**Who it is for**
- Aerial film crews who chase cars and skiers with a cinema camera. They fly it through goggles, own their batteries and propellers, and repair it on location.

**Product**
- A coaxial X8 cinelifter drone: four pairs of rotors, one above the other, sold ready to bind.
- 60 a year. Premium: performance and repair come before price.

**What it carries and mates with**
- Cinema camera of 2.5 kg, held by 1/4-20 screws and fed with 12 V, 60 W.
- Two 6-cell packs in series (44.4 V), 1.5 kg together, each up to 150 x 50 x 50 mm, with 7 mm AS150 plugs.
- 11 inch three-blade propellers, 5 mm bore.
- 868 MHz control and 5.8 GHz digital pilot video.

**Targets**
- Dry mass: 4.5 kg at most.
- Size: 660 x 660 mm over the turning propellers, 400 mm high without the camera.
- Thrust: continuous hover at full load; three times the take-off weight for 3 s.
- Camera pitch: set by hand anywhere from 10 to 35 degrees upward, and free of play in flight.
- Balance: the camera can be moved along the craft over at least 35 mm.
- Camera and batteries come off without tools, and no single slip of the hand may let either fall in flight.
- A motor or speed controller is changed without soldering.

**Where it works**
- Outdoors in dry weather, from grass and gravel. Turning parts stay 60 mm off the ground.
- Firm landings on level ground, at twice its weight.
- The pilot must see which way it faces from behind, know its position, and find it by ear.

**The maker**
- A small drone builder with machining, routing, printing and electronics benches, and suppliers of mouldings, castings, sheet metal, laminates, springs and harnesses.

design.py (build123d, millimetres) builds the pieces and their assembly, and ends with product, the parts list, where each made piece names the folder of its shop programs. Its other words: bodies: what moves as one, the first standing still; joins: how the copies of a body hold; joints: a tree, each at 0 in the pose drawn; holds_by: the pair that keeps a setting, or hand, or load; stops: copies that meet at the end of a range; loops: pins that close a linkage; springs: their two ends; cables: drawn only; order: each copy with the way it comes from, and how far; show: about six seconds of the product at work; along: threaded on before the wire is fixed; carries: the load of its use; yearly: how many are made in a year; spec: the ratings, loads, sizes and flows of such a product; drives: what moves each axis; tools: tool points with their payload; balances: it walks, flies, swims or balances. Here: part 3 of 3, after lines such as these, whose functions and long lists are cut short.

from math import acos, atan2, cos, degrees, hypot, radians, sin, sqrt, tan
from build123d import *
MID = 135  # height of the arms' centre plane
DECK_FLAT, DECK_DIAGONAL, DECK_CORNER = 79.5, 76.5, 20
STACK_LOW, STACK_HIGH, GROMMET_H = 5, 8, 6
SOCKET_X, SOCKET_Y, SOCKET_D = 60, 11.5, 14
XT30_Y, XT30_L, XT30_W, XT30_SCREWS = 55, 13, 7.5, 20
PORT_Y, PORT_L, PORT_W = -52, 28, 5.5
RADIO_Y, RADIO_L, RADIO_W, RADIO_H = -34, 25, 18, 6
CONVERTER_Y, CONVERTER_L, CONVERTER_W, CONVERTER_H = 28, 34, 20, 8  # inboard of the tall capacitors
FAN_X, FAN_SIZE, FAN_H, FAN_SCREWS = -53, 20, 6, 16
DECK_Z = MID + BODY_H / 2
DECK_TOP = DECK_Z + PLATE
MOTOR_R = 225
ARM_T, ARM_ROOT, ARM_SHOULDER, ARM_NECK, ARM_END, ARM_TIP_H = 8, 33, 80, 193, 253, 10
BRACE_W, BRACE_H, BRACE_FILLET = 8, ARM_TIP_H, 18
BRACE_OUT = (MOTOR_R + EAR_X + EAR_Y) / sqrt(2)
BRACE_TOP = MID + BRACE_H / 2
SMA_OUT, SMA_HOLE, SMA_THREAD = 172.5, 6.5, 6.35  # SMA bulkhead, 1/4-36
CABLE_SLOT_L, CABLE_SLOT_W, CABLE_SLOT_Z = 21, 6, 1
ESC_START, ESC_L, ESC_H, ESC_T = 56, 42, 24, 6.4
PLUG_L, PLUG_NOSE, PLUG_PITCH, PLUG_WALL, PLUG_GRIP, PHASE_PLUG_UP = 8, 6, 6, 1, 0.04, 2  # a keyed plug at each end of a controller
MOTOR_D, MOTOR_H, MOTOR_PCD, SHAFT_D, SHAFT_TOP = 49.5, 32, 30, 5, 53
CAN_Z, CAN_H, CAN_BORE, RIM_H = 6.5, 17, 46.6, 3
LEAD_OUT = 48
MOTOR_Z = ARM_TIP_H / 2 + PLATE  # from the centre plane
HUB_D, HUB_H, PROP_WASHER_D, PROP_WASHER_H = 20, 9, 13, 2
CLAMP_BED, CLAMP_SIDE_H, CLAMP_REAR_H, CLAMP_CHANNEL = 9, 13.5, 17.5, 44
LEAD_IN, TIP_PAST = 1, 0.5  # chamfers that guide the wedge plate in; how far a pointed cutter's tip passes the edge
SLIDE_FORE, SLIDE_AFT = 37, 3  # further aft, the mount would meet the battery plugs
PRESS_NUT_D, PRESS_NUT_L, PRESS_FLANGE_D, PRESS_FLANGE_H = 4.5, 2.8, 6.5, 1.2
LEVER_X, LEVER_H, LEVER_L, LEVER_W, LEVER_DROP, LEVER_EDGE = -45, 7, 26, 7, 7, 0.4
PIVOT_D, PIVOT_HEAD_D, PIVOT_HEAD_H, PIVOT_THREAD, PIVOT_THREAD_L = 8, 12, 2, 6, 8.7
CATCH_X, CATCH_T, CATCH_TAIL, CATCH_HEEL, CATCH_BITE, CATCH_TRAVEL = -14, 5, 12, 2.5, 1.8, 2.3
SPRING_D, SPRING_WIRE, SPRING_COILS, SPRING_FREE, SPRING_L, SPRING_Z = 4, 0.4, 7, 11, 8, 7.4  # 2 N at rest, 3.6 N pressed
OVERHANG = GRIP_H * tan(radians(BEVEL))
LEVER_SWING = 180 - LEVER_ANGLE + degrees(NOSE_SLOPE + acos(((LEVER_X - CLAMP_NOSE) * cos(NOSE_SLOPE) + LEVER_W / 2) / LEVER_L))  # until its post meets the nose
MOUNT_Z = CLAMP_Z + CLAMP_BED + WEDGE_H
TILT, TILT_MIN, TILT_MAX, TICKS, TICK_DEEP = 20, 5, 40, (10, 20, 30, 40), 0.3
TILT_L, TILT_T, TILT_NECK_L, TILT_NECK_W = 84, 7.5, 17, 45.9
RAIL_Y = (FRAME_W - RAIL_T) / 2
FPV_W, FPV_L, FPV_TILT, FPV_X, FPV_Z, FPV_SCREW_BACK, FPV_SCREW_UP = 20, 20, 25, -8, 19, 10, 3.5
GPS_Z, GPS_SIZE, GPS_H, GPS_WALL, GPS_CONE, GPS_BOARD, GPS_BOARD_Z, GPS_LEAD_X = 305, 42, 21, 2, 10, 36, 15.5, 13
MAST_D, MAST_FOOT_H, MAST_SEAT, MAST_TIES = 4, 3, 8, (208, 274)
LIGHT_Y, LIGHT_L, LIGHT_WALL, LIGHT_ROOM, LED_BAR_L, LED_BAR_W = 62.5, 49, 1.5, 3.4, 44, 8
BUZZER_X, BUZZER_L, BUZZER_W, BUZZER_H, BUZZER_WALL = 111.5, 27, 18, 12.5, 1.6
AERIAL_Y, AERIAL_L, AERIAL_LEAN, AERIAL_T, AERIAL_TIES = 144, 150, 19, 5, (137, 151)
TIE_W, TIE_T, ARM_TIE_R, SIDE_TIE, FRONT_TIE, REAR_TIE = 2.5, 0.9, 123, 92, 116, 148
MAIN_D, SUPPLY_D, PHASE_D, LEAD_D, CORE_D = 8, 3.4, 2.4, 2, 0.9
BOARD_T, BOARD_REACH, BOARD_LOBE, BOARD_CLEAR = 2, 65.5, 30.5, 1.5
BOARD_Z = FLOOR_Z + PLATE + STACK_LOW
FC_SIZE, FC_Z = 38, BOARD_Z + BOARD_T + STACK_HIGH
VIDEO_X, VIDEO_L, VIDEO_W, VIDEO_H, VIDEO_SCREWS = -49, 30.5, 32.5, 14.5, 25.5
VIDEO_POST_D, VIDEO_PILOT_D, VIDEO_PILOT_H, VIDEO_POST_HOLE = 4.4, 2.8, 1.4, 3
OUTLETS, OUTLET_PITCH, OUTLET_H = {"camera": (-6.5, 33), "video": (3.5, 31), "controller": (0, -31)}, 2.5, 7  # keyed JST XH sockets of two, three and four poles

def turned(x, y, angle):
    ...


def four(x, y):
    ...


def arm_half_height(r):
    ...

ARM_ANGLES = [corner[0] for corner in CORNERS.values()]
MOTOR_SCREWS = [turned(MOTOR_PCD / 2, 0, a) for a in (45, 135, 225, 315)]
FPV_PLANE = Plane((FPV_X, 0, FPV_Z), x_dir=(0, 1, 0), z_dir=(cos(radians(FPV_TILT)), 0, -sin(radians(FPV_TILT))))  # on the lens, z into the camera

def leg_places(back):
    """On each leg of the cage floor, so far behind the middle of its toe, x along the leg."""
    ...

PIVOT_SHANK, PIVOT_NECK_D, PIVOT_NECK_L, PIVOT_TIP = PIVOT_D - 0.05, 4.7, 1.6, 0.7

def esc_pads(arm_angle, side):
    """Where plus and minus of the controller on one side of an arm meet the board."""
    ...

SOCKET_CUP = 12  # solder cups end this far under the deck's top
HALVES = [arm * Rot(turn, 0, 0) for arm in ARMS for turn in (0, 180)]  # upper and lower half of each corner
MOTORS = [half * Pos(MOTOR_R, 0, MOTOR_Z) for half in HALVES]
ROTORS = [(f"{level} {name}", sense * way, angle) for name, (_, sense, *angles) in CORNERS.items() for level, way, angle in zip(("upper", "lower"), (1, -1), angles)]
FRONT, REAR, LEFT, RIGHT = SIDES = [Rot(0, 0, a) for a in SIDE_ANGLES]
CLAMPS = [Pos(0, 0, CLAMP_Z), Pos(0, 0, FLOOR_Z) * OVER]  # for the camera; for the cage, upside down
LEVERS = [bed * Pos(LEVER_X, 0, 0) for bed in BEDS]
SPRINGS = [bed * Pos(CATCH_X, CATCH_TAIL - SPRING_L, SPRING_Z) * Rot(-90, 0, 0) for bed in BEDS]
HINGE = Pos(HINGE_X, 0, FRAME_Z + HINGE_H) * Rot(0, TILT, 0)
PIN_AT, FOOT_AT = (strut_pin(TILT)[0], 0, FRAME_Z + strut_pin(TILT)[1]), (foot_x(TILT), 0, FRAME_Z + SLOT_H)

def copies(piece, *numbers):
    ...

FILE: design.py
def run(piece, count, batch=0):
    """The copies of a piece that belong to one corner, motor or clamp."""
    return copies(piece, *range(batch * count + 1, (batch + 1) * count + 1))


def xyz(vector):
    return [round(v, 3) for v in vector]


def way(place, direction):
    return xyz((place * Pos(direction)).position - place.position)


def put(names, direction=(0, 0, 1), travel=60):
    return {"put": [names] if isinstance(names, str) else names, "from": list(direction), "travel": travel}


def group(name, steps, direction=(0, 0, 1), travel=80):
    return [{"group": name, "steps": steps}, put("@" + name, direction, travel)]


def tapped(d, pitch, holes, male=False):
    return [{"male": male, "d": d, "pitch": pitch, "from": list(a), "to": list(b)} for a, b in holes]


def made(name, material, finish):
    return {name: {"folder": name.lower().replace(" ", "_"), "material": material, "finish": finish}}


def bought(name, sold_as, material, finish, grams, **more):
    return {name: {"bought": sold_as, "material": material, "finish": finish, "grams": grams, **more}}


CARBON = "phenolic laminate"
NYLON = "PA12"
ALUMINIUM = "aluminium 6061-T6"
MOTOR = "brushless outrunner motor 4214, 490 KV, 50.4 V, 60 A, shaft M5"
BLACK, DARK_STEEL = "#1d1e20 plastic", "blackened steel"
FASTENERS = {
    "ISO7380 M3x6": ("Lower corner screw",), "ISO7380 M3x8": ("Floor screw", "Upper corner screw"), "ISO7380 M3x12": ("Deck screw",),
    "ISO7380 M3x20": ("Mast bolt",), "ISO7380 M3x22": ("Corner bolt",),
    "ISO7380 M4x10": ("Clamp screw",), "ISO7380 M4x16": ("Slide bolt", "Tilt screw"), "ISO4762 M2x5": ("Camera screw",), "ISO4762 M2x20": ("Video screw",), "ISO4762 M3x8": ("Motor screw",),
    "ISO4762 M3x10": ("Strut pin",), "ISO4762 M3x12": ("Rail screw", "Hinge screw"), "ISO4762 M3x14": ("Adapter screw",), "ISO10642 M3x12": ("Post screw",), "ISO10642 M3x16": ("Frame stud",),
    "ISO10642 M3x20": ("Rail stud",), "ISO10642 M3x30": ("Spoke screw", "Stack screw", "Mount screw"), "ISO10642 M2x6": ("Fitting screw",), "ISO10642 M2x8": ("Fan screw",),
    "TAPPING 2.9x9.5": ("GPS screw",), "TAPPING 2.9x16": ("Hood screw",),
    "ISO10511 M3": ("Corner nut", "Stack nut", "Mast nut", "Adapter nut", "Frame nut", "Mount nut"), "ISO7040 M5": ("Propeller nut",),
}
BRIGHT = ("Tilt screw", "Frame stud", "Rail stud", "Frame nut", "Strut pin", "Hinge screw", "Fitting screw")

pieces = {name: {"bought": size, "finish": "stainless steel" if name in BRIGHT else DARK_STEEL} for size, names in FASTENERS.items() for name in names}
for name in ("Deck", "Body floor", "Arm", "Cross key", "Motor plate", "Side brace", "End brace", "Adapter plate", "Mount plate", "Stud disc", "Cage roof", "Cage floor"):
    pieces |= made(name, CARBON, "#333436 plastic")
for name in ("Body wall", "Camera hood", "GPS housing", "Light sleeve", "Buzzer holder", "Foot", "Socket block"):
    pieces |= made(name, NYLON, "#27282c plastic")
for name in ("Clamp body", "Wedge plate", "Clamp lever", "Tilt frame", "Tilt plate", "Strut", "Body standoff", "Spoke standoff", "Spoke spacer", "Corner spacer"):
    pieces |= made(name, ALUMINIUM, "black anodised")
for name in ("Lever screw", "Safety catch", "Slide nut"):
    pieces |= made(name, "stainless steel 303", "stainless steel")
for name in ("Arm tie", "Spoke tie", "Aerial tie", "Mast tie"):
    pieces |= bought(name, "cable tie 2.5 x 100, nylon, 80 N", "PA6", BLACK, 0.3, flexible=True)
for entry in (
    made("Cage post", ALUMINIUM, "aluminium"),
    made("Catch spring", "stainless steel 304", "stainless steel"),
    made("Battery pad", "rubber", "black rubber"),
    made("Power board", "FR4", "#15171a plastic"),
    bought("Motor base", MOTOR, "aluminium 7075-T6", "black anodised", 14, threads=tapped(3, 0.5, [((x, y, 0), (x, y, CAN_Z - 0.5)) for x, y in MOTOR_SCREWS])),
    bought("Motor stator", MOTOR, "electrical steel M270-35A", "dark grey paint", 62),
    bought("Motor winding", MOTOR, "copper", "copper", 36),
    bought("Motor bearing", MOTOR, "bearing steel 100Cr6", "steel", 2.3),
    bought("Motor shaft", MOTOR, "titanium grade 2", "stainless steel", 5, threads=tapped(5, 0.8, [((0, 0, MOTOR_H + HUB_H), (0, 0, SHAFT_TOP))], male=True)),
    bought("Motor bell", MOTOR, "aluminium 7075-T6", "#c9302c paint", 9),
    bought("Motor can", MOTOR, "mild steel S235", "#151517 paint", 28),
    bought("Motor magnets", MOTOR, "neodymium", "nickel", 26),
    bought("Propeller CCW", "propeller 11 x 7, three blades, anticlockwise, bore 5", "PA6-GF30", "#35363a plastic", 26),
    bought("Propeller CW", "propeller 11 x 7, three blades, clockwise, bore 5", "PA6-GF30", "#35363a plastic", 26),
    bought("Propeller washer", "cone washer 5.2 x 13 x 2, aluminium", ALUMINIUM, "#d2452f paint", 0.5),
    bought("Deck washer", "cone washer 3.2 x 8.4 x 2, aluminium", ALUMINIUM, "black anodised", 0.2),
    bought("Roof washer", "countersunk finishing washer M3, aluminium", ALUMINIUM, "aluminium", 0.3),
    bought("Rail nut", "knurled flanged press nut M3 for 3 mm carbon", "stainless steel 303", "stainless steel", 0.4, threads=tapped(3, 0.5, [((0, 0, PRESS_FLANGE_H), (0, 0, -PRESS_NUT_L))])),
    bought("Adapter pad", "nylon spacer 3.2 x 8 x 2.5", "PA6", BLACK, 0.1),
    bought("Low stack spacer", "brass hexagon spacer M3 x 5, tapped through", "brass", "brass", 0.9, threads=tapped(3, 0.5, [((0, 0, 0), (0, 0, STACK_LOW))])),
    bought("High stack spacer", "brass hexagon spacer M3 x 8, tapped through", "brass", "brass", 1.4, threads=tapped(3, 0.5, [((0, 0, 0), (0, 0, STACK_HIGH))])),
    bought("Video post", "solder-in spacer M2 x 5, tapped through, tinned", "brass", "nickel", 0.5, threads=tapped(2, 0.4, [((0, 0, VIDEO_PILOT_H), (0, 0, -STACK_LOW))])),
    bought("Wave washer", "wave spring washer 8 x 14 x 0.15, for 8 mm shaft, 25 N", "spring steel", "bright steel", 0.12, flexible=True),
    bought("Rubber mount", "rubber spacer bush 3.2 x 15 x 15, 70 Shore A", "rubber CR", "black rubber", 3.4),
    bought("Speed controller", "brushless speed controller 80 V 80 A, single, with heat sink and keyed sockets", ALUMINIUM, "black anodised", 17),
    bought("Supply plug", "keyed plug, two poles of 3.5 mm, 60 A", "PA6", BLACK, 2),
    bought("Phase plug", "keyed plug, three poles of 3.5 mm, 60 A", "PA6", BLACK, 3),
    bought("Camera converter", "step-down converter, 20 to 80 V in, 12 V 6 A out, current-limited, with heat sink", ALUMINIUM, "black anodised", 14),
    bought("Service socket", "USB-C extension socket 5 V, with serial pins and plug-in lead", "FR4", "#b9b9b4 plastic", 2),
    bought("Flight controller", "flight controller 5 V 2 W, 30.5 mm pattern, eight outputs, gyro and barometer, with grommets", "FR4", "#1c3f7a paint", 11),
    bought("Video unit", "digital video transmitter 12 V 12 W, 25.5 mm pattern", ALUMINIUM, "grey anodised", 28),
    bought("Pilot camera", "FPV camera 20 mm, fed by its video transmitter", "PC", "#141416 plastic", 8.5,
           threads=tapped(2, 0.4, [((s * FPV_W / 2, up, FPV_SCREW_BACK), (s * (FPV_W / 2 - 4), up, FPV_SCREW_BACK)) for s in (-1, 1) for up in (-FPV_SCREW_UP, FPV_SCREW_UP)])),
    bought("Fan", "axial fan 20 x 20 x 6, 5 V 0.4 W", "PBT-GF30", BLACK, 2, threads=tapped(2, 0.4, [((x, y, 0), (x, y, -FAN_H)) for x, y in four(FAN_SCREWS / 2, FAN_SCREWS / 2)])),
    bought("Radio receiver", "diversity radio receiver 868 MHz, 5 V 0.5 W", "FR4", "#b9b9b4 plastic", 3),
    bought("Control aerial", "dipole aerial 868 MHz, 150 long", "TPE", BLACK, 3.5),
    bought("Video antenna", "gooseneck antenna 5.8 GHz, 210 long, SMA plug", "PC", "#2b2b29 plastic", 17, threads=tapped(SMA_THREAD, 0.706, [((0, 0, 0), (0, 0, 5))])),
    bought("Antenna socket", "SMA bulkhead socket, long thread 1/4-36", "brass C360", "gold", 4, threads=tapped(SMA_THREAD, 0.706, [((0, 0, -BRACE_H), (0, 0, 7))], male=True)),
    bought("Antenna nut", "SMA panel nut 1/4-36", "brass C360", "gold", 0.4, threads=tapped(SMA_THREAD, 0.706, [((0, 0, 0), (0, 0, 2))])),
    bought("GPS board", "satellite receiver with compass, 5 V 0.3 W, 36 x 36", "FR4", "#1f5fb0 paint", 7),
    bought("GPS patch", "satellite receiver with compass, 5 V 0.3 W, 36 x 36", "ceramic", "#ece2d6 paint", 9),
    bought("Mast foot", "GPS mast, 4 mm carbon rod in a foot with collet nut", ALUMINIUM, "black anodised", 8),
    bought("Mast", "GPS mast, 4 mm carbon rod in a foot with collet nut", "carbon fibre", BLACK, 3),
    bought("Tail light", "LED bar, five addressable LEDs, 5 V 1.5 W", "FR4", "#e6dcc4 plastic", 1.5),
    bought("Buzzer", "finder buzzer 5 V 0.5 W", "ABS", BLACK, 5),
    bought("Plus socket", "AS150 socket 7 mm, 150 A, red", "PA6", "#e0202c plastic", 2),
    bought("Plus contact", "AS150 socket 7 mm, 150 A, red", "brass C360", "gold", 6),
    bought("Minus socket", "AS150 anti-spark plug 7 mm, 150 A, black", "PA6", BLACK, 2),
    bought("Minus contact", "AS150 anti-spark plug 7 mm, 150 A, black", "brass C360", "gold", 6),
    bought("Camera socket", "XT30 panel socket, 15 A", "PA6", "#f0b820 plastic", 2, threads=tapped(2, 0.4, [((s * XT30_SCREWS / 2, 0, 0), (s * XT30_SCREWS / 2, 0, -3)) for s in (-1, 1)])),
    bought("Spirit level", "spirit level vial in holder, 37 x 10 x 9", "acrylic", "#cfe39a plastic", 2),
    bought("Level holder", "spirit level vial in holder, 37 x 10 x 9", "ABS", BLACK, 1.3),
    bought("Battery strap", "hook-and-loop battery strap 20 x 400, with buckle", "fabric", "black fabric", 9, flexible=True),
):
    pieces |= entry
pieces["Lever screw"]["threads"] = tapped(PIVOT_THREAD, 1, [((0, 0, -PIVOT_NECK_L), (0, 0, -PIVOT_THREAD_L))], male=True)

pieces["Clamp body"]["threads"] = tapped(PIVOT_THREAD, 1, [((LEVER_X, 0, 0), (LEVER_X, 0, CLAMP_BED))])

PROP_COPIES = [f"Propeller {'CCW' if sense > 0 else 'CW'}-{sum(r[1] == sense for r in ROTORS[:i + 1])}" for i, (_, sense, _) in enumerate(ROTORS)]
TURNING = ("Motor shaft", "Motor bell", "Motor can", "Motor magnets")
DOWNWARD, FORWARD, AFT, TO_LEFT, TO_RIGHT = (0, 0, -1), (-1, 0, 0), (1, 0, 0), (0, -1, 0), (0, 1, 0)


def pair_from_the_sides(piece, travel=25):
    return [put(f"{piece}-1", TO_LEFT, travel), put(f"{piece}-2", TO_RIGHT, travel)]


def lever_steps(k):
    return [put(f"{piece}-{k + 1}", way(CLAMPS[k], (0, 0, 1)), 30) for piece in ("Wave washer", "Clamp lever", "Lever screw")]


def wedge_steps(k, carried):
    """The wedge plate takes its catch, and is screwed to the plate that it carries, which shuts the catch in."""
    out, back = way(CLAMPS[k], (0, 0, 1)), way(CLAMPS[k], DOWNWARD)
    return [put(f"Wedge plate-{k + 1}"), put(f"Safety catch-{k + 1}", out, 20), put(f"Catch spring-{k + 1}", out, 20), put(carried, out, 30), put(f"Slide nut-{k + 1}", out, 30),
            put(run("Slide bolt", 2, k), back, 25)]


def into_clamp(k, name, steps):
    """With the lever open and the catch pressed, it drops in ahead of the lip and is pushed back."""
    opened = {f"Safety catch-{k + 1}": way(CLAMPS[k], (0, -CATCH_TRAVEL, 0))}
    return [{"group": name, "steps": steps}, {"put": ["@" + name], "path": [[-round(OVERHANG + LEAD_IN / 2, 1), 0, 0], way(CLAMPS[k], (0, 0, 40))], "aside": opened}]


def motor_steps(i, *more):
    out = way(HALVES[i], (0, 0, 1))
    back = [-v for v in out]
    motor = copies("Motor base", i + 1) + [f"{piece}-{i + 1}" for piece in ("Motor stator", "Motor winding", *TURNING)] + run("Motor bearing", 2, i)
    return group(f"{ROTORS[i][0]} motor", [put(motor), put(f"Motor plate-{i + 1}", back, 20), put(run("Motor screw", 4, i), back, 20), *more], out, 40)


def corner_steps(k):
    """The upper motor brings the spacers and rests on the arm; the lower one is screwed to them from below."""
    return [*motor_steps(2 * k, put(run("Corner spacer", 4, k), DOWNWARD, 20), put(run("Upper corner screw", 4, k), travel=45)), put(run("Corner bolt", 2, k)),
            *motor_steps(2 * k + 1), put(run("Lower corner screw", 4, k), DOWNWARD, 45), put(run("Corner nut", 2, k), DOWNWARD, 45)]


def brace_steps():
    lens = way(FPV_PLANE.location, (0, 0, -1))
    front = [put("End brace-1"), *group("hood", [put("Camera hood-1"), put("Pilot camera-1", lens, 40), put(run("Camera screw", 2), TO_LEFT, 15), put(run("Camera screw", 2, 1), TO_RIGHT, 15)]),
             put(run("Hood screw", 2), DOWNWARD, 25)]
    rear = [put("End brace-2"), put("Light sleeve-1", TO_LEFT, 110), put("Light sleeve-2", TO_RIGHT, 110), *pair_from_the_sides("Tail light", 110),
            *group("buzzer", [put("Buzzer holder-1"), put("Buzzer-1", FORWARD, 35)], FORWARD, 70), put(["Mast foot-1", "Mast-1"]), put(run("Mast bolt", 3)), put(run("Mast nut", 3), DOWNWARD, 15)]
    sides = [[put(f"Side brace-{n}"), put(f"Antenna socket-{n}", DOWNWARD, 25), put(f"Antenna nut-{n}")] for n in (1, 2)]
    return [step for name, steps, side in zip(("front", "rear", "left", "right"), (front, rear, *sides), SIDES) for step in group(f"{name} brace", steps, way(side, AFT), 150)]


order = [
    put("Body floor-1"), put(run("Body standoff", 8) + run("Spoke standoff", 4)), put(run("Floor screw", 12), DOWNWARD, 20),
    put(run("Stack screw", 4), DOWNWARD, 40), put(run("Low stack spacer", 4)),
    put("Clamp body-2", DOWNWARD), put(run("Clamp screw", 2, 1)), *lever_steps(1),
    put(run("Arm", 4)),
    # All heavy leads are soldered on the bench, from the underside of the preheated board: the battery sockets' stubs, and the pigtails of the supply plugs
    *group("power board", [put("Power board-1"), put(run("Video post", 4), DOWNWARD, 15), put("Video unit-1"), put(run("Video screw", 4), travel=25),
                           *group("battery sockets", [put("Socket block-1"), put(["Plus socket-1", "Plus contact-1"]), put(["Minus socket-1", "Minus contact-1"])])]),
    put(run("High stack spacer", 4)), put("Flight controller-1"), put(run("Stack nut", 4)),
    put(run("Body wall", 4)),
    *[put(f"Speed controller-{i + 1}", way(half, AFT), 210) for i, half in enumerate(HALVES)],
    *[{"put": [f"Supply plug-{i + 1}"], "path": [way(half, (-PLUG_NOSE - 1, 0, 0)), [0, 0, 40]]} for i, half in enumerate(HALVES)],
    put(run("Cross key", 4)),
    *brace_steps(),
    put(run("Spoke spacer", 4)),
    *[step for k in range(4) for step in corner_steps(k)],
    *[{"put": [f"Phase plug-{i + 1}"], "path": [way(half, (PLUG_L + PLUG_NOSE, 0, 0)), way(half, (0, 25, 0))]} for i, half in enumerate(HALVES)],
    *group("deck", [put("Deck-1"), put(["Fan-1", "Camera socket-1", "Camera converter-1", "Service socket-1", "Radio receiver-1"], DOWNWARD, 20),
                    put(run("Fan screw", 4) + run("Fitting screw", 2)), put(run("Adapter pad", 4)),
                    *group("camera clamp", [put("Adapter plate-1"), put("Clamp body-1"), put(run("Clamp screw", 2), DOWNWARD, 20), *lever_steps(0)]),
                    put(run("Adapter screw", 4)), put(run("Adapter nut", 4), DOWNWARD, 20), put(["Level holder-1", "Spirit level-1"], TO_RIGHT, 70)]),
    put(run("Deck washer", 8)), put(run("Deck screw", 8) + run("Spoke screw", 4)),
    *into_clamp(0, "camera mount", [
        {"group": "tilt frame", "steps": [put("Mount plate-1"), put(run("Rail nut", 2), DOWNWARD, 15), put("Tilt frame-1"), put(run("Frame stud", 2) + run("Rail stud", 2), DOWNWARD, 25),
                                          put("Stud disc-1"), put(run("Frame nut", 4)), put(run("Rail screw", 2))]},
        *wedge_steps(0, "@tilt frame"),
        *group("tilt plate", [put("Tilt plate-1"), put(run("Strut", 2), DOWNWARD, 40), *pair_from_the_sides("Strut pin")]),
        *pair_from_the_sides("Hinge screw"), *pair_from_the_sides("Tilt screw")]),
    *group("satellite receiver", [put("GPS housing-1"), put(["GPS board-1", "GPS patch-1"]), put(run("GPS screw", 4))]),
    put(run("Video antenna", 2), travel=20), put(run("Control aerial", 2), AFT, 20),
    {"put": run("Arm tie", 8) + run("Spoke tie", 4) + run("Aerial tie", 4) + run("Mast tie", 2), "in_place": "tied"},
    *into_clamp(1, "hung cage", [
        *wedge_steps(1, "Adapter plate-2"),
        *group("cage", [
            put("Cage roof-1"), put(run("Roof washer", 4, 1), DOWNWARD, 15), put(run("Mount screw", 4), DOWNWARD, 40), put(run("Rubber mount", 4)),
            put(run("Cage post", 4), DOWNWARD, 20), put(run("Roof washer", 4)), put(run("Post screw", 4, 1)),
            *group("cage floor", [put("Cage floor-1"), *[put(f"Foot-{i + 1}", way(place, AFT)) for i, place in enumerate(leg_places(0))], put(run("Battery pad", 2))], DOWNWARD),
            put(run("Post screw", 4), DOWNWARD, 20)], DOWNWARD),
        put(run("Mount nut", 4), travel=25)]),
    {"put": run("Battery strap", 2), "in_place": "threaded"},
    *[put(prop, way(MOTORS[i], (0, 0, 1)), 60) for i, prop in enumerate(PROP_COPIES)],
    *[put(copies(piece, *numbers), direction, 20) for piece in ("Propeller washer", "Propeller nut") for numbers, direction in (((1, 3, 5, 7), (0, 0, 1)), ((2, 4, 6, 8), DOWNWARD))],
]


def cable(d, finish, *points, place=Location()):
    """points: (place on the way, direction there), all on the frame."""
    return {"d": d, "finish": finish, "through": [["frame", xyz((place * Pos(p)).position), way(place, Vector(v).normalized())] for p, v in points]}


def phase_leads(half):
    start, tie, end, edge = MOTOR_R - LEAD_OUT, ARM_TIE_R, ESC_START + ESC_L + PLUG_L, arm_half_height(ARM_TIE_R)
    beside, pad = ARM_T / 2 + PHASE_D / 2 + 0.4, (ARM_T + ESC_T) / 2
    middles = (((156, beside + 0.6, 9.6), (-1, 0.05, -0.12)), ((152, 4.4, 12.4), (-1, 0.2, 0)), ((146, 2.4, 14.6), (-1, 0.2, 0.03)))
    return [cable(PHASE_D, BLACK_LEAD, ((start, 2.5 * (1 - k), MOTOR_Z + 3), FORWARD), middles[k], ((tie, beside, edge - 5.5 + 2.7 * k), (-1, 0, -0.2)),
                  ((end, pad, PHASE_PLUG_UP + (k - 1) * PLUG_PITCH), (-1, 0, -0.3)), place=half) for k in range(3)]


def controller_leads(arm_angle, side):
    """Plus, minus and signal of one speed controller."""
    def end(r, z):
        return (*turned(r, side * (ARM_T + ESC_T) / 2, arm_angle), MID + z), (*turned(-1, 0, arm_angle), 0)

    lobe = arm_angle + side * 45
    plus, minus = [((*pad, BOARD_Z + BOARD_T), (*turned(-0.4, side * 0.3, arm_angle), -1)) for pad in esc_pads(arm_angle, side)]
    signal = (*turned(FC_SIZE / 2, -side * 8, lobe), FC_PLUG_Z), (*turned(-1, 0, lobe), 0)
    return [cable(SUPPLY_D, RED_LEAD, end(ESC_START - PLUG_L, -side * PLUG_PITCH / 2), plus), cable(SUPPLY_D, BLACK_LEAD, end(ESC_START - PLUG_L, side * PLUG_PITCH / 2), minus),
            cable(1.2, WHITE_LEAD, end(ESC_START, 10.5), signal)]


def cores(d, finishes, *points):
    """Leads side by side, at the pitch of the power board's sockets."""
    return [cable(d, finish, *points, place=Pos((k - (len(finishes) - 1) / 2) * OUTLET_PITCH, 0, 0)) for k, finish in enumerate(finishes)]


def outlet(name, empty=0):
    """The middle of a socket's wired poles; the empty ones lie toward the nose."""
    x, y = OUTLETS[name]
    return (x + empty * OUTLET_PITCH / 2, y, BOARD_Z + BOARD_T + OUTLET_H), (0, 0, 1)


def ribbon(finishes, *points):
    """Thin cores, one above the other: plus, minus and a signal."""
    return [cable(CORE_D, finish, *points, place=Pos(0, 0, (k - (len(finishes) - 1) / 2) * CORE_D)) for k, finish in enumerate(finishes)]


RED_LEAD, BLACK_LEAD, WHITE_LEAD = "red rubber", "black rubber", "white rubber"
INSIDE_CORES, OUTSIDE_CORES = (RED_LEAD, BLACK_LEAD, WHITE_LEAD), (BLACK_LEAD,) * 3
FC_PLUG_Z, FC_EDGE, UNDER_DECK = FC_Z + GROMMET_H / 2 + 2.3, FC_SIZE / 2, DECK_Z - 4
LEAD_Y, LEAD_Z = BRACE_W / 2 + LEAD_D / 2 + 0.3, MID + CABLE_SLOT_Z
VIDEO_REAR, VIDEO_FRONT, RADIO_Z = VIDEO_X + VIDEO_L / 2, VIDEO_X - VIDEO_L / 2, DECK_Z - 3
LIGHT_END = (BRACE_OUT + BRACE_W / 2 + 1.2, LIGHT_Y - LED_BAR_L / 2)

# Rails
#   44.4 V (50.4 V full): two 6-cell packs in series, which the crew straps in -> AS150 plus and minus -> 6 AWG -> power board, with a shunt in the return.
#     The flight controller reads the shunt and throttles back to 150 A (200 N of thrust), and further after the time that a heat test sets; it allows 280 A (290 N) for 3 s in 30, which warms contacts and stubs by 10 K.
#   12 V, 2.5 A: fuse and step-down converter on the power board -> three-pole plug -> video unit (1 A), and nothing else
#   12 V, 6 A: fuse on the power board -> two-pole plug, at the battery's voltage -> camera converter -> XT30 for the cinema camera (72 W at most); a short there stops this converter alone
#   5 V, 2.5 A: fuse and step-down converter on the power board -> four-pole plug -> flight controller -> radio, satellite receiver, buzzer, tail lights, fan (1.4 A in all)
# Each motor (18 A steady, 51 A in bursts): three 16 AWG phase leads, plugged into its own 80 A speed controller, which has a 14 AWG pigtail and plug from the
#   power board (35 A in bursts) and a signal lead from the flight controller. No brake or encoder: the controller reads the back EMF.
# Pilot camera: one multi-core lead to the video unit. Video antennas and control aerials: one coaxial lead each, along the side spokes.
# Service: the flight controller's USB and serial port come out in the deck's slot.
# Protection: no main fuse, as on any multirotor; each speed controller limits its current. All parts on the battery bear 75 V or more, and three diodes clamp 100 A below that.
# Fan, receiver, camera converter and service socket hang under the deck, on leads long enough to lift it and pull their plugs.
# Stop: the pilot disarms by radio; if the link fails on the ground, the flight controller disarms by itself; pulling an AS150 plug cuts all drives.
cables = [
    *[cable(MAIN_D, finish, ((SOCKET_X, s * SOCKET_Y, DECK_TOP - SOCKET_CUP), DOWNWARD), ((SOCKET_X, s * SOCKET_Y, BOARD_Z + BOARD_T), DOWNWARD)) for s, finish in ((1, RED_LEAD), (-1, BLACK_LEAD))],
    *[lead for a in ARM_ANGLES for side in (1, -1) for lead in controller_leads(a, side)],
    *[lead for half in HALVES for lead in phase_leads(half)],
    *cores(1.2, INSIDE_CORES[1::-1], outlet("camera"), ((-6.5, 41, 139), TO_RIGHT), ((-7, 50, 140), (-0.2, 1, 0)), ((-10, 56, 135), DOWNWARD), ((-12, 49, 130), TO_LEFT), ((-12, CONVERTER_Y, DECK_Z - CONVERTER_H), (0, 0, 1))),
    *cores(1.6, INSIDE_CORES[:2], ((10, CONVERTER_Y + 3, DECK_Z - CONVERTER_H), DOWNWARD), ((5, 47, 136), (-0.6, 1, 0)), ((0, XT30_Y, DECK_Z - 7), (0, 0, 1))),
    *cores(1.2, INSIDE_CORES[1::-1], outlet("video", empty=1), ((3, 21, 141), (-0.2, -1, 0.4)), ((-12, -2, UNDER_DECK), (-1, -0.4, 0)), ((VIDEO_REAR - 4, 0, BOARD_Z + BOARD_T + VIDEO_H), (-0.5, 0, -1))),
    *cores(CORE_D, (*INSIDE_CORES, WHITE_LEAD), outlet("controller"), ((0, -FC_EDGE, FC_PLUG_Z), TO_RIGHT)),  # 5 V, ground, battery voltage and current
    cable(LEAD_D, BLACK_LEAD, ((-7, -FC_EDGE, FC_PLUG_Z), TO_LEFT), ((-10, -52, 135), TO_LEFT), ((-1, -61, 135), AFT), ((8, -54, 139), (0.2, 0.8, 0.6)), ((8, PORT_Y + 3, DECK_Z - 4), (0, 0, 1))),  # service socket
    cable(1.8, BLACK_LEAD, ((-FC_EDGE, -3, FC_PLUG_Z), FORWARD), ((VIDEO_REAR, -3, MID), FORWARD)),  # flight data to the video unit
    *ribbon(INSIDE_CORES[:2], ((-FC_EDGE, 3, FC_PLUG_Z), FORWARD), ((-26, 8, 140), (0, 1, 0.4)), ((-13, 8, 145), (1, -0.8, 0.1)), ((-15, -6, 147), (-1, -0.4, 0.1)), ((FAN_X + FAN_SIZE / 2, 6, RADIO_Z), FORWARD)),  # fan
    *ribbon(INSIDE_CORES, ((6.5, -FC_EDGE, FC_PLUG_Z), TO_LEFT), ((7, -40, 141), (-0.3, -1, 0.2)), ((-2, -42, 143), (-0.5, 1, 0.1)), ((-6, -20, 144), (0, 1, 0.1)), ((-1, -14, 147), (1, 0, 0.4)),
            ((4, RADIO_Y + RADIO_W / 2, RADIO_Z), TO_LEFT)),  # radio receiver
    cable(LEAD_D, BLACK_LEAD, ((-169, 0, 144.6), (1, 0, -0.2)), ((-152, 0, 143), AFT), ((-139, 0, 143), AFT), ((-127, -5.6, 141), (1, -0.25, -0.45)), ((-FRONT_TIE, -LEAD_Y, LEAD_Z + 0.4), (1, 0, -0.1)),
          ((-DECK_FLAT, -7, LEAD_Z), AFT), ((VIDEO_FRONT, -8, LEAD_Z), AFT)),  # pilot camera
    *[cable(1.6, BLACK_LEAD, ((VIDEO_REAR, s * 11, MID - 2), AFT), ((-21, s * 21, MID - 3), (1, s, 0)), ((-9, s * 50, LEAD_Z + 5), (0.1, s, 0)), ((-7, s * DECK_FLAT, LEAD_Z), (0, s, 0)), ((-LEAD_Y, s * SIDE_TIE, LEAD_Z), (0, s, 0)),
            ((-LEAD_Y, s * AERIAL_TIES[1], LEAD_Z), (0, s, 0)), ((-7, s * 159, 126), (0, s * 0.2, -1)), ((-3.5, s * 166, 117), (0.45, s, 0)), ((0, s * SMA_OUT, BRACE_TOP - BRACE_H - 6), (0, 0, 1))) for s in (-1, 1)],  # video antennas
    *[cable(1.2, BLACK_LEAD, *start, ((7, s * DECK_FLAT, LEAD_Z), (0, s, 0)), ((LEAD_Y, s * SIDE_TIE, LEAD_Z), (0, s, 0)), ((6.5, s * (AERIAL_Y - 10), LEAD_Z), (0, s, 0)))
      for s, start in ((-1, [((9, RADIO_Y, DECK_Z - RADIO_H), (0, -0.3, -1)), ((13, -48, 136), (0.2, -1, -0.1)), ((11, -66, 137), (-0.4, -1, 0))]),
                       (1, [((8, RADIO_Y + RADIO_W / 2, RADIO_Z), TO_RIGHT), ((8, 8, UNDER_DECK - 4), (0, 1, -0.2)), ((9, 27, 140), (0.1, 1, -0.2)), ((12, 55, 136), TO_RIGHT)]))],  # control aerials
    cable(LEAD_D, BLACK_LEAD, ((FC_EDGE, 3, FC_PLUG_Z), AFT), ((SOCKET_X, LEAD_Y, LEAD_Z + 1), AFT), ((DECK_FLAT, 7, LEAD_Z), AFT), ((BUZZER_X - 14, 8.4, LEAD_Z), AFT), ((BUZZER_X + 14, 8.4, LEAD_Z), AFT),
          ((REAR_TIE, LEAD_Y, LEAD_Z), AFT), ((162, 8.5, 143), (1, 0.2, 0.8)), ((181, 8, 168), (0.25, -0.2, 1)), ((BRACE_OUT + 3.5, 0, MAST_TIES[0]), (0, 0, 1)), ((BRACE_OUT + 3.5, 0, MAST_TIES[1]), (0, 0, 1)),
          ((BRACE_OUT + GPS_LEAD_X, 0, GPS_Z - 2), (0, 0, 1)), ((BRACE_OUT + GPS_LEAD_X, 0, GPS_Z + GPS_BOARD_Z - 4), (0, 0, 1))),  # satellite receiver
    *ribbon(OUTSIDE_CORES, ((FC_EDGE, 0, FC_PLUG_Z), AFT), ((SOCKET_X, -LEAD_Y, LEAD_Z + 1.5), AFT), ((DECK_FLAT, -6, LEAD_Z + 0.5), AFT), ((87, -5, 142), (1, 0.4, 0.8)),
          ((BUZZER_X - BUZZER_L / 2 - 2, 0, BRACE_TOP + BUZZER_WALL + 4), AFT)),  # buzzer
    *ribbon(OUTSIDE_CORES, ((FC_EDGE, -3, FC_PLUG_Z), AFT), ((40, -3.5, FC_PLUG_Z - 0.5), (1, -0.05, -0.1)), ((SOCKET_X, -LEAD_Y - 1, LEAD_Z - 1.5), AFT), ((DECK_FLAT, -8, LEAD_Z - 0.5), AFT), ((BUZZER_X - 14, -8.2, LEAD_Z), AFT), ((BUZZER_X + 14, -8.2, LEAD_Z), AFT),
          ((REAR_TIE, -LEAD_Y, LEAD_Z), AFT), ((160, -8, 129), (1, -0.1, -0.6)), ((177, -7, 126), (1, -0.2, 0)), ((185, -22, 130), (-0.1, -1, 0.3)), ((LIGHT_END[0], -LIGHT_END[1], MID - 2), TO_LEFT)),  # tail lights
    *ribbon(OUTSIDE_CORES, ((LIGHT_END[0], -LIGHT_END[1], MID + 2), TO_RIGHT), ((185, 0, MID - 2), TO_RIGHT), ((*LIGHT_END, MID + 2), TO_RIGHT)),  # from light to light
]

STAYS, CATCHES = ("left stay", "right stay"), ("camera catch", "cage catch")

product = {
    "name": "Coaxial X8 cinelifter",
    "yearly": 60,
    "pieces": pieces,
    "bodies": {
        "frame": ["Body floor-1"],
        **{f"{name} rotor": [f"{piece}-{i + 1}" for piece in (*TURNING, "Propeller washer", "Propeller nut")] + [PROP_COPIES[i]] for i, (name, _, _) in enumerate(ROTORS)},
        "camera lever": ["Clamp lever-1"],
        "cage lever": ["Clamp lever-2"],
        "camera catch": ["Safety catch-1"],
        "cage catch": ["Safety catch-2"],
        "carriage": ["Mount plate-1", "Tilt frame-1", "Stud disc-1", "Slide nut-1", *run("Frame nut", 4), *[c for piece in ("Slide bolt", "Frame stud", "Rail stud", "Rail screw", "Rail nut") for c in run(piece, 2)]],
        "camera plate": ["Tilt plate-1", *run("Hinge screw", 2)],
        **{name: [f"{piece}-{k + 1}" for piece in ("Strut", "Strut pin", "Tilt screw")] for k, name in enumerate(STAYS)},
    },
    "joins": [
        # Screws in metal threads take medium thread locker, except those of slide and tilt, which have a nylon patch; that is not listed as a join
        *[[insert, "Mount plate-1", "press"] for insert in run("Rail nut", 2)],
        *[[post, "Power board-1", "solder"] for post in run("Video post", 4)],
        *[[f"{piece}-{i + 1}", f"Speed controller-{i + 1}", "press"] for i in range(8) for piece in ("Supply plug", "Phase plug")],  # their sprung contacts grip
        *[[foot, "Cage floor-1", "glue"] for foot in run("Foot", 4)],
        *[[sleeve, "End brace-2", "glue"] for sleeve in run("Light sleeve", 2) + ["Buzzer holder-1"]],
        # Pads, receiver, converter and level are taped; what slides into a pocket is held by a bead of silicone, which a knife parts
        *[[pad, "Cage floor-1", "glue"] for pad in run("Battery pad", 2)],
        *[[f"Speed controller-{i + 1}", f"Arm-{i // 2 + 1}", "glue"] for i in range(8)],
        *[[light, "End brace-2", "glue"] for light in run("Tail light", 2)],
        ["Radio receiver-1", "Deck-1", "glue"], ["Camera converter-1", "Deck-1", "glue"], ["Buzzer-1", "Buzzer holder-1", "glue"], ["Level holder-1", "Clamp body-1", "glue"],
        ["Plus socket-1", "Socket block-1", "glue"], ["Minus socket-1", "Socket block-1", "glue"], ["GPS housing-1", "Mast-1", "glue"], ["Service socket-1", "Deck-1", "glue"],  # epoxy
        ["Mast-1", "Mast foot-1", "glue"],  # a collet nut holds the rod's ferrule in the foot
        *[[strap, "Cage floor-1", "tie"] for strap in run("Battery strap", 2)],  # threaded through both slots and closed by hook and loop
        *[[f"Arm tie-{i + 1}", f"Arm-{i // 2 + 1}", "tie"] for i in range(8)],
        *[[tie, brace, "tie"] for tie, brace in zip(run("Spoke tie", 4), run("End brace", 2) + run("Side brace", 2))],
        *[[f"Aerial tie-{i + 1}", f"{piece}-{i // 2 + 1}", "tie"] for i in range(4) for piece in ("Side brace", "Control aerial")],
        *[[tie, "Mast-1", "tie"] for tie in run("Mast tie", 2)],
    ],
    "joints": [
        *[{"name": name, "type": "hinge", "on": "frame", "moves": f"{name} rotor", "at": xyz(MOTORS[i].position), "axis": [0, 0, sense]} for i, (name, sense, _) in enumerate(ROTORS)],
        # The slide's screws face down: the mount lifts out of its clamp with the camera on, and a straight key reaches them; the cage's likewise
        {"name": "slide", "type": "slide", "on": "frame", "moves": "carriage", "at": [0, 0, MOUNT_Z], "axis": [1, 0, 0], "range": [-SLIDE_FORE, SLIDE_AFT], "holds_by": ["Mount plate-1", "Wedge plate-1"]},
        # Eased a quarter turn to set the tilt, six screws then clamp hinge, struts' heads and struts' feet face to face, so that no play is left
        {"name": "tilt", "type": "hinge", "on": "carriage", "moves": "camera plate", "at": xyz(HINGE.position), "axis": [0, 1, 0], "range": [TILT_MIN - TILT, TILT_MAX - TILT], "holds_by": ["Tilt screw-1", "Tilt frame-1"]},
        *[{"name": name, "type": "hinge", "on": "camera plate", "moves": name, "at": list(PIN_AT), "axis": [0, 1, 0], "holds_by": [f"Strut-{k + 1}", "Tilt plate-1"]} for k, name in enumerate(STAYS)],
        # A wedge plate comes out only with its lever open and its catch pressed; the wedge plates count as part of the frame
        *[{"name": name, "type": "slide", "on": "frame", "moves": name, "at": xyz(SPRINGS[k].position), "axis": way(CLAMPS[k], TO_LEFT), "range": [0, CATCH_TRAVEL]} for k, name in enumerate(CATCHES)],
        *[{"name": name, "type": "hinge", "on": "frame", "moves": name, "at": xyz(LEVERS[k].position), "axis": way(LEVERS[k], (0, 0, 1)), "range": [0, round(LEVER_SWING, 1)], "holds_by": [f"Wave washer-{k + 1}", f"Clamp lever-{k + 1}"]}
          for k, name in enumerate(("camera lever", "cage lever"))],
    ],
    "loops": [{"between": ["carriage", name], "type": "slot", "at": [FOOT_AT[0], s * RAIL_Y, FOOT_AT[2]], "axis": [0, 1, 0], "along": [1, 0, 0]} for name, s in zip(STAYS, (-1, 1))],
    "springs": [{"copy": f"Catch spring-{k + 1}", "from": ["frame", xyz(SPRINGS[k].position)], "to": [name, xyz((SPRINGS[k] * Pos(0, 0, SPRING_L)).position)]} for k, name in enumerate(CATCHES)],
    "stops": [
        {"joint": "slide", "at": -SLIDE_FORE, "between": ["Slide bolt-1", "Wedge plate-1"]}, {"joint": "slide", "at": SLIDE_AFT, "between": ["Slide bolt-2", "Wedge plate-1"]},
        *[{"joint": "tilt", "at": end - TILT, "between": ["Tilt screw-1", "Tilt frame-1"]} for end in (TILT_MIN, TILT_MAX)],
        *[{"joint": name, "at": end, "between": [f"Clamp lever-{k + 1}", f"{piece}-{k + 1}"]} for k, name in enumerate(("camera lever", "cage lever")) for end, piece in ((0, "Wedge plate"), (round(LEVER_SWING, 1), "Clamp body"))],
        *[{"joint": name, "at": end, "between": [f"Safety catch-{k + 1}", f"Wedge plate-{k + 1}"]} for k, name in enumerate(CATCHES) for end in (0, CATCH_TRAVEL)],
    ],
    "drives": [{"joint": name, "by": [f"Motor stator-{i + 1}", f"Motor magnets-{i + 1}"], "rated": 0.35, "peak": 1.0, "speed": 96000} for i, (name, _, _) in enumerate(ROTORS)],
    "tools": [{"on": "Tilt plate-1", "at": xyz((HINGE * Pos(-TILT_L / 2, 0, TILT_T / 2)).position), "payload_kg": 2.5}],
    "balances": True,
    "carries": [{"on": ["Tilt plate-1"], "newtons": 25}, {"on": run("Battery pad", 2), "newtons": 15}],
    "cables": cables,
    "order": order,
    "show": [
        {"move": {"tilt": TILT_MIN - TILT, "slide": -24}, "seconds": 0.8},
        {"move": {"tilt": 15, "slide": SLIDE_AFT}, "seconds": 1},
        {"move": {"tilt": 0, "slide": 0}, "seconds": 0.6},
        {"move": {name: 360 for name, _, _ in ROTORS}, "seconds": 1.2},
        {"move": {name: 2880 for name, _, _ in ROTORS}, "light": True, "seconds": 2.6, "steady": True},
    ],
    "spec": {
        "grams": 4100,
        "volts": 44.4,
        "loads": [{"on": "Motor plate-1", "newtons": 72, "way": [0, 0, 1]}],  # full thrust of one corner
        "mates": [["Body floor-1", "holes 30.5"]],
    },
}
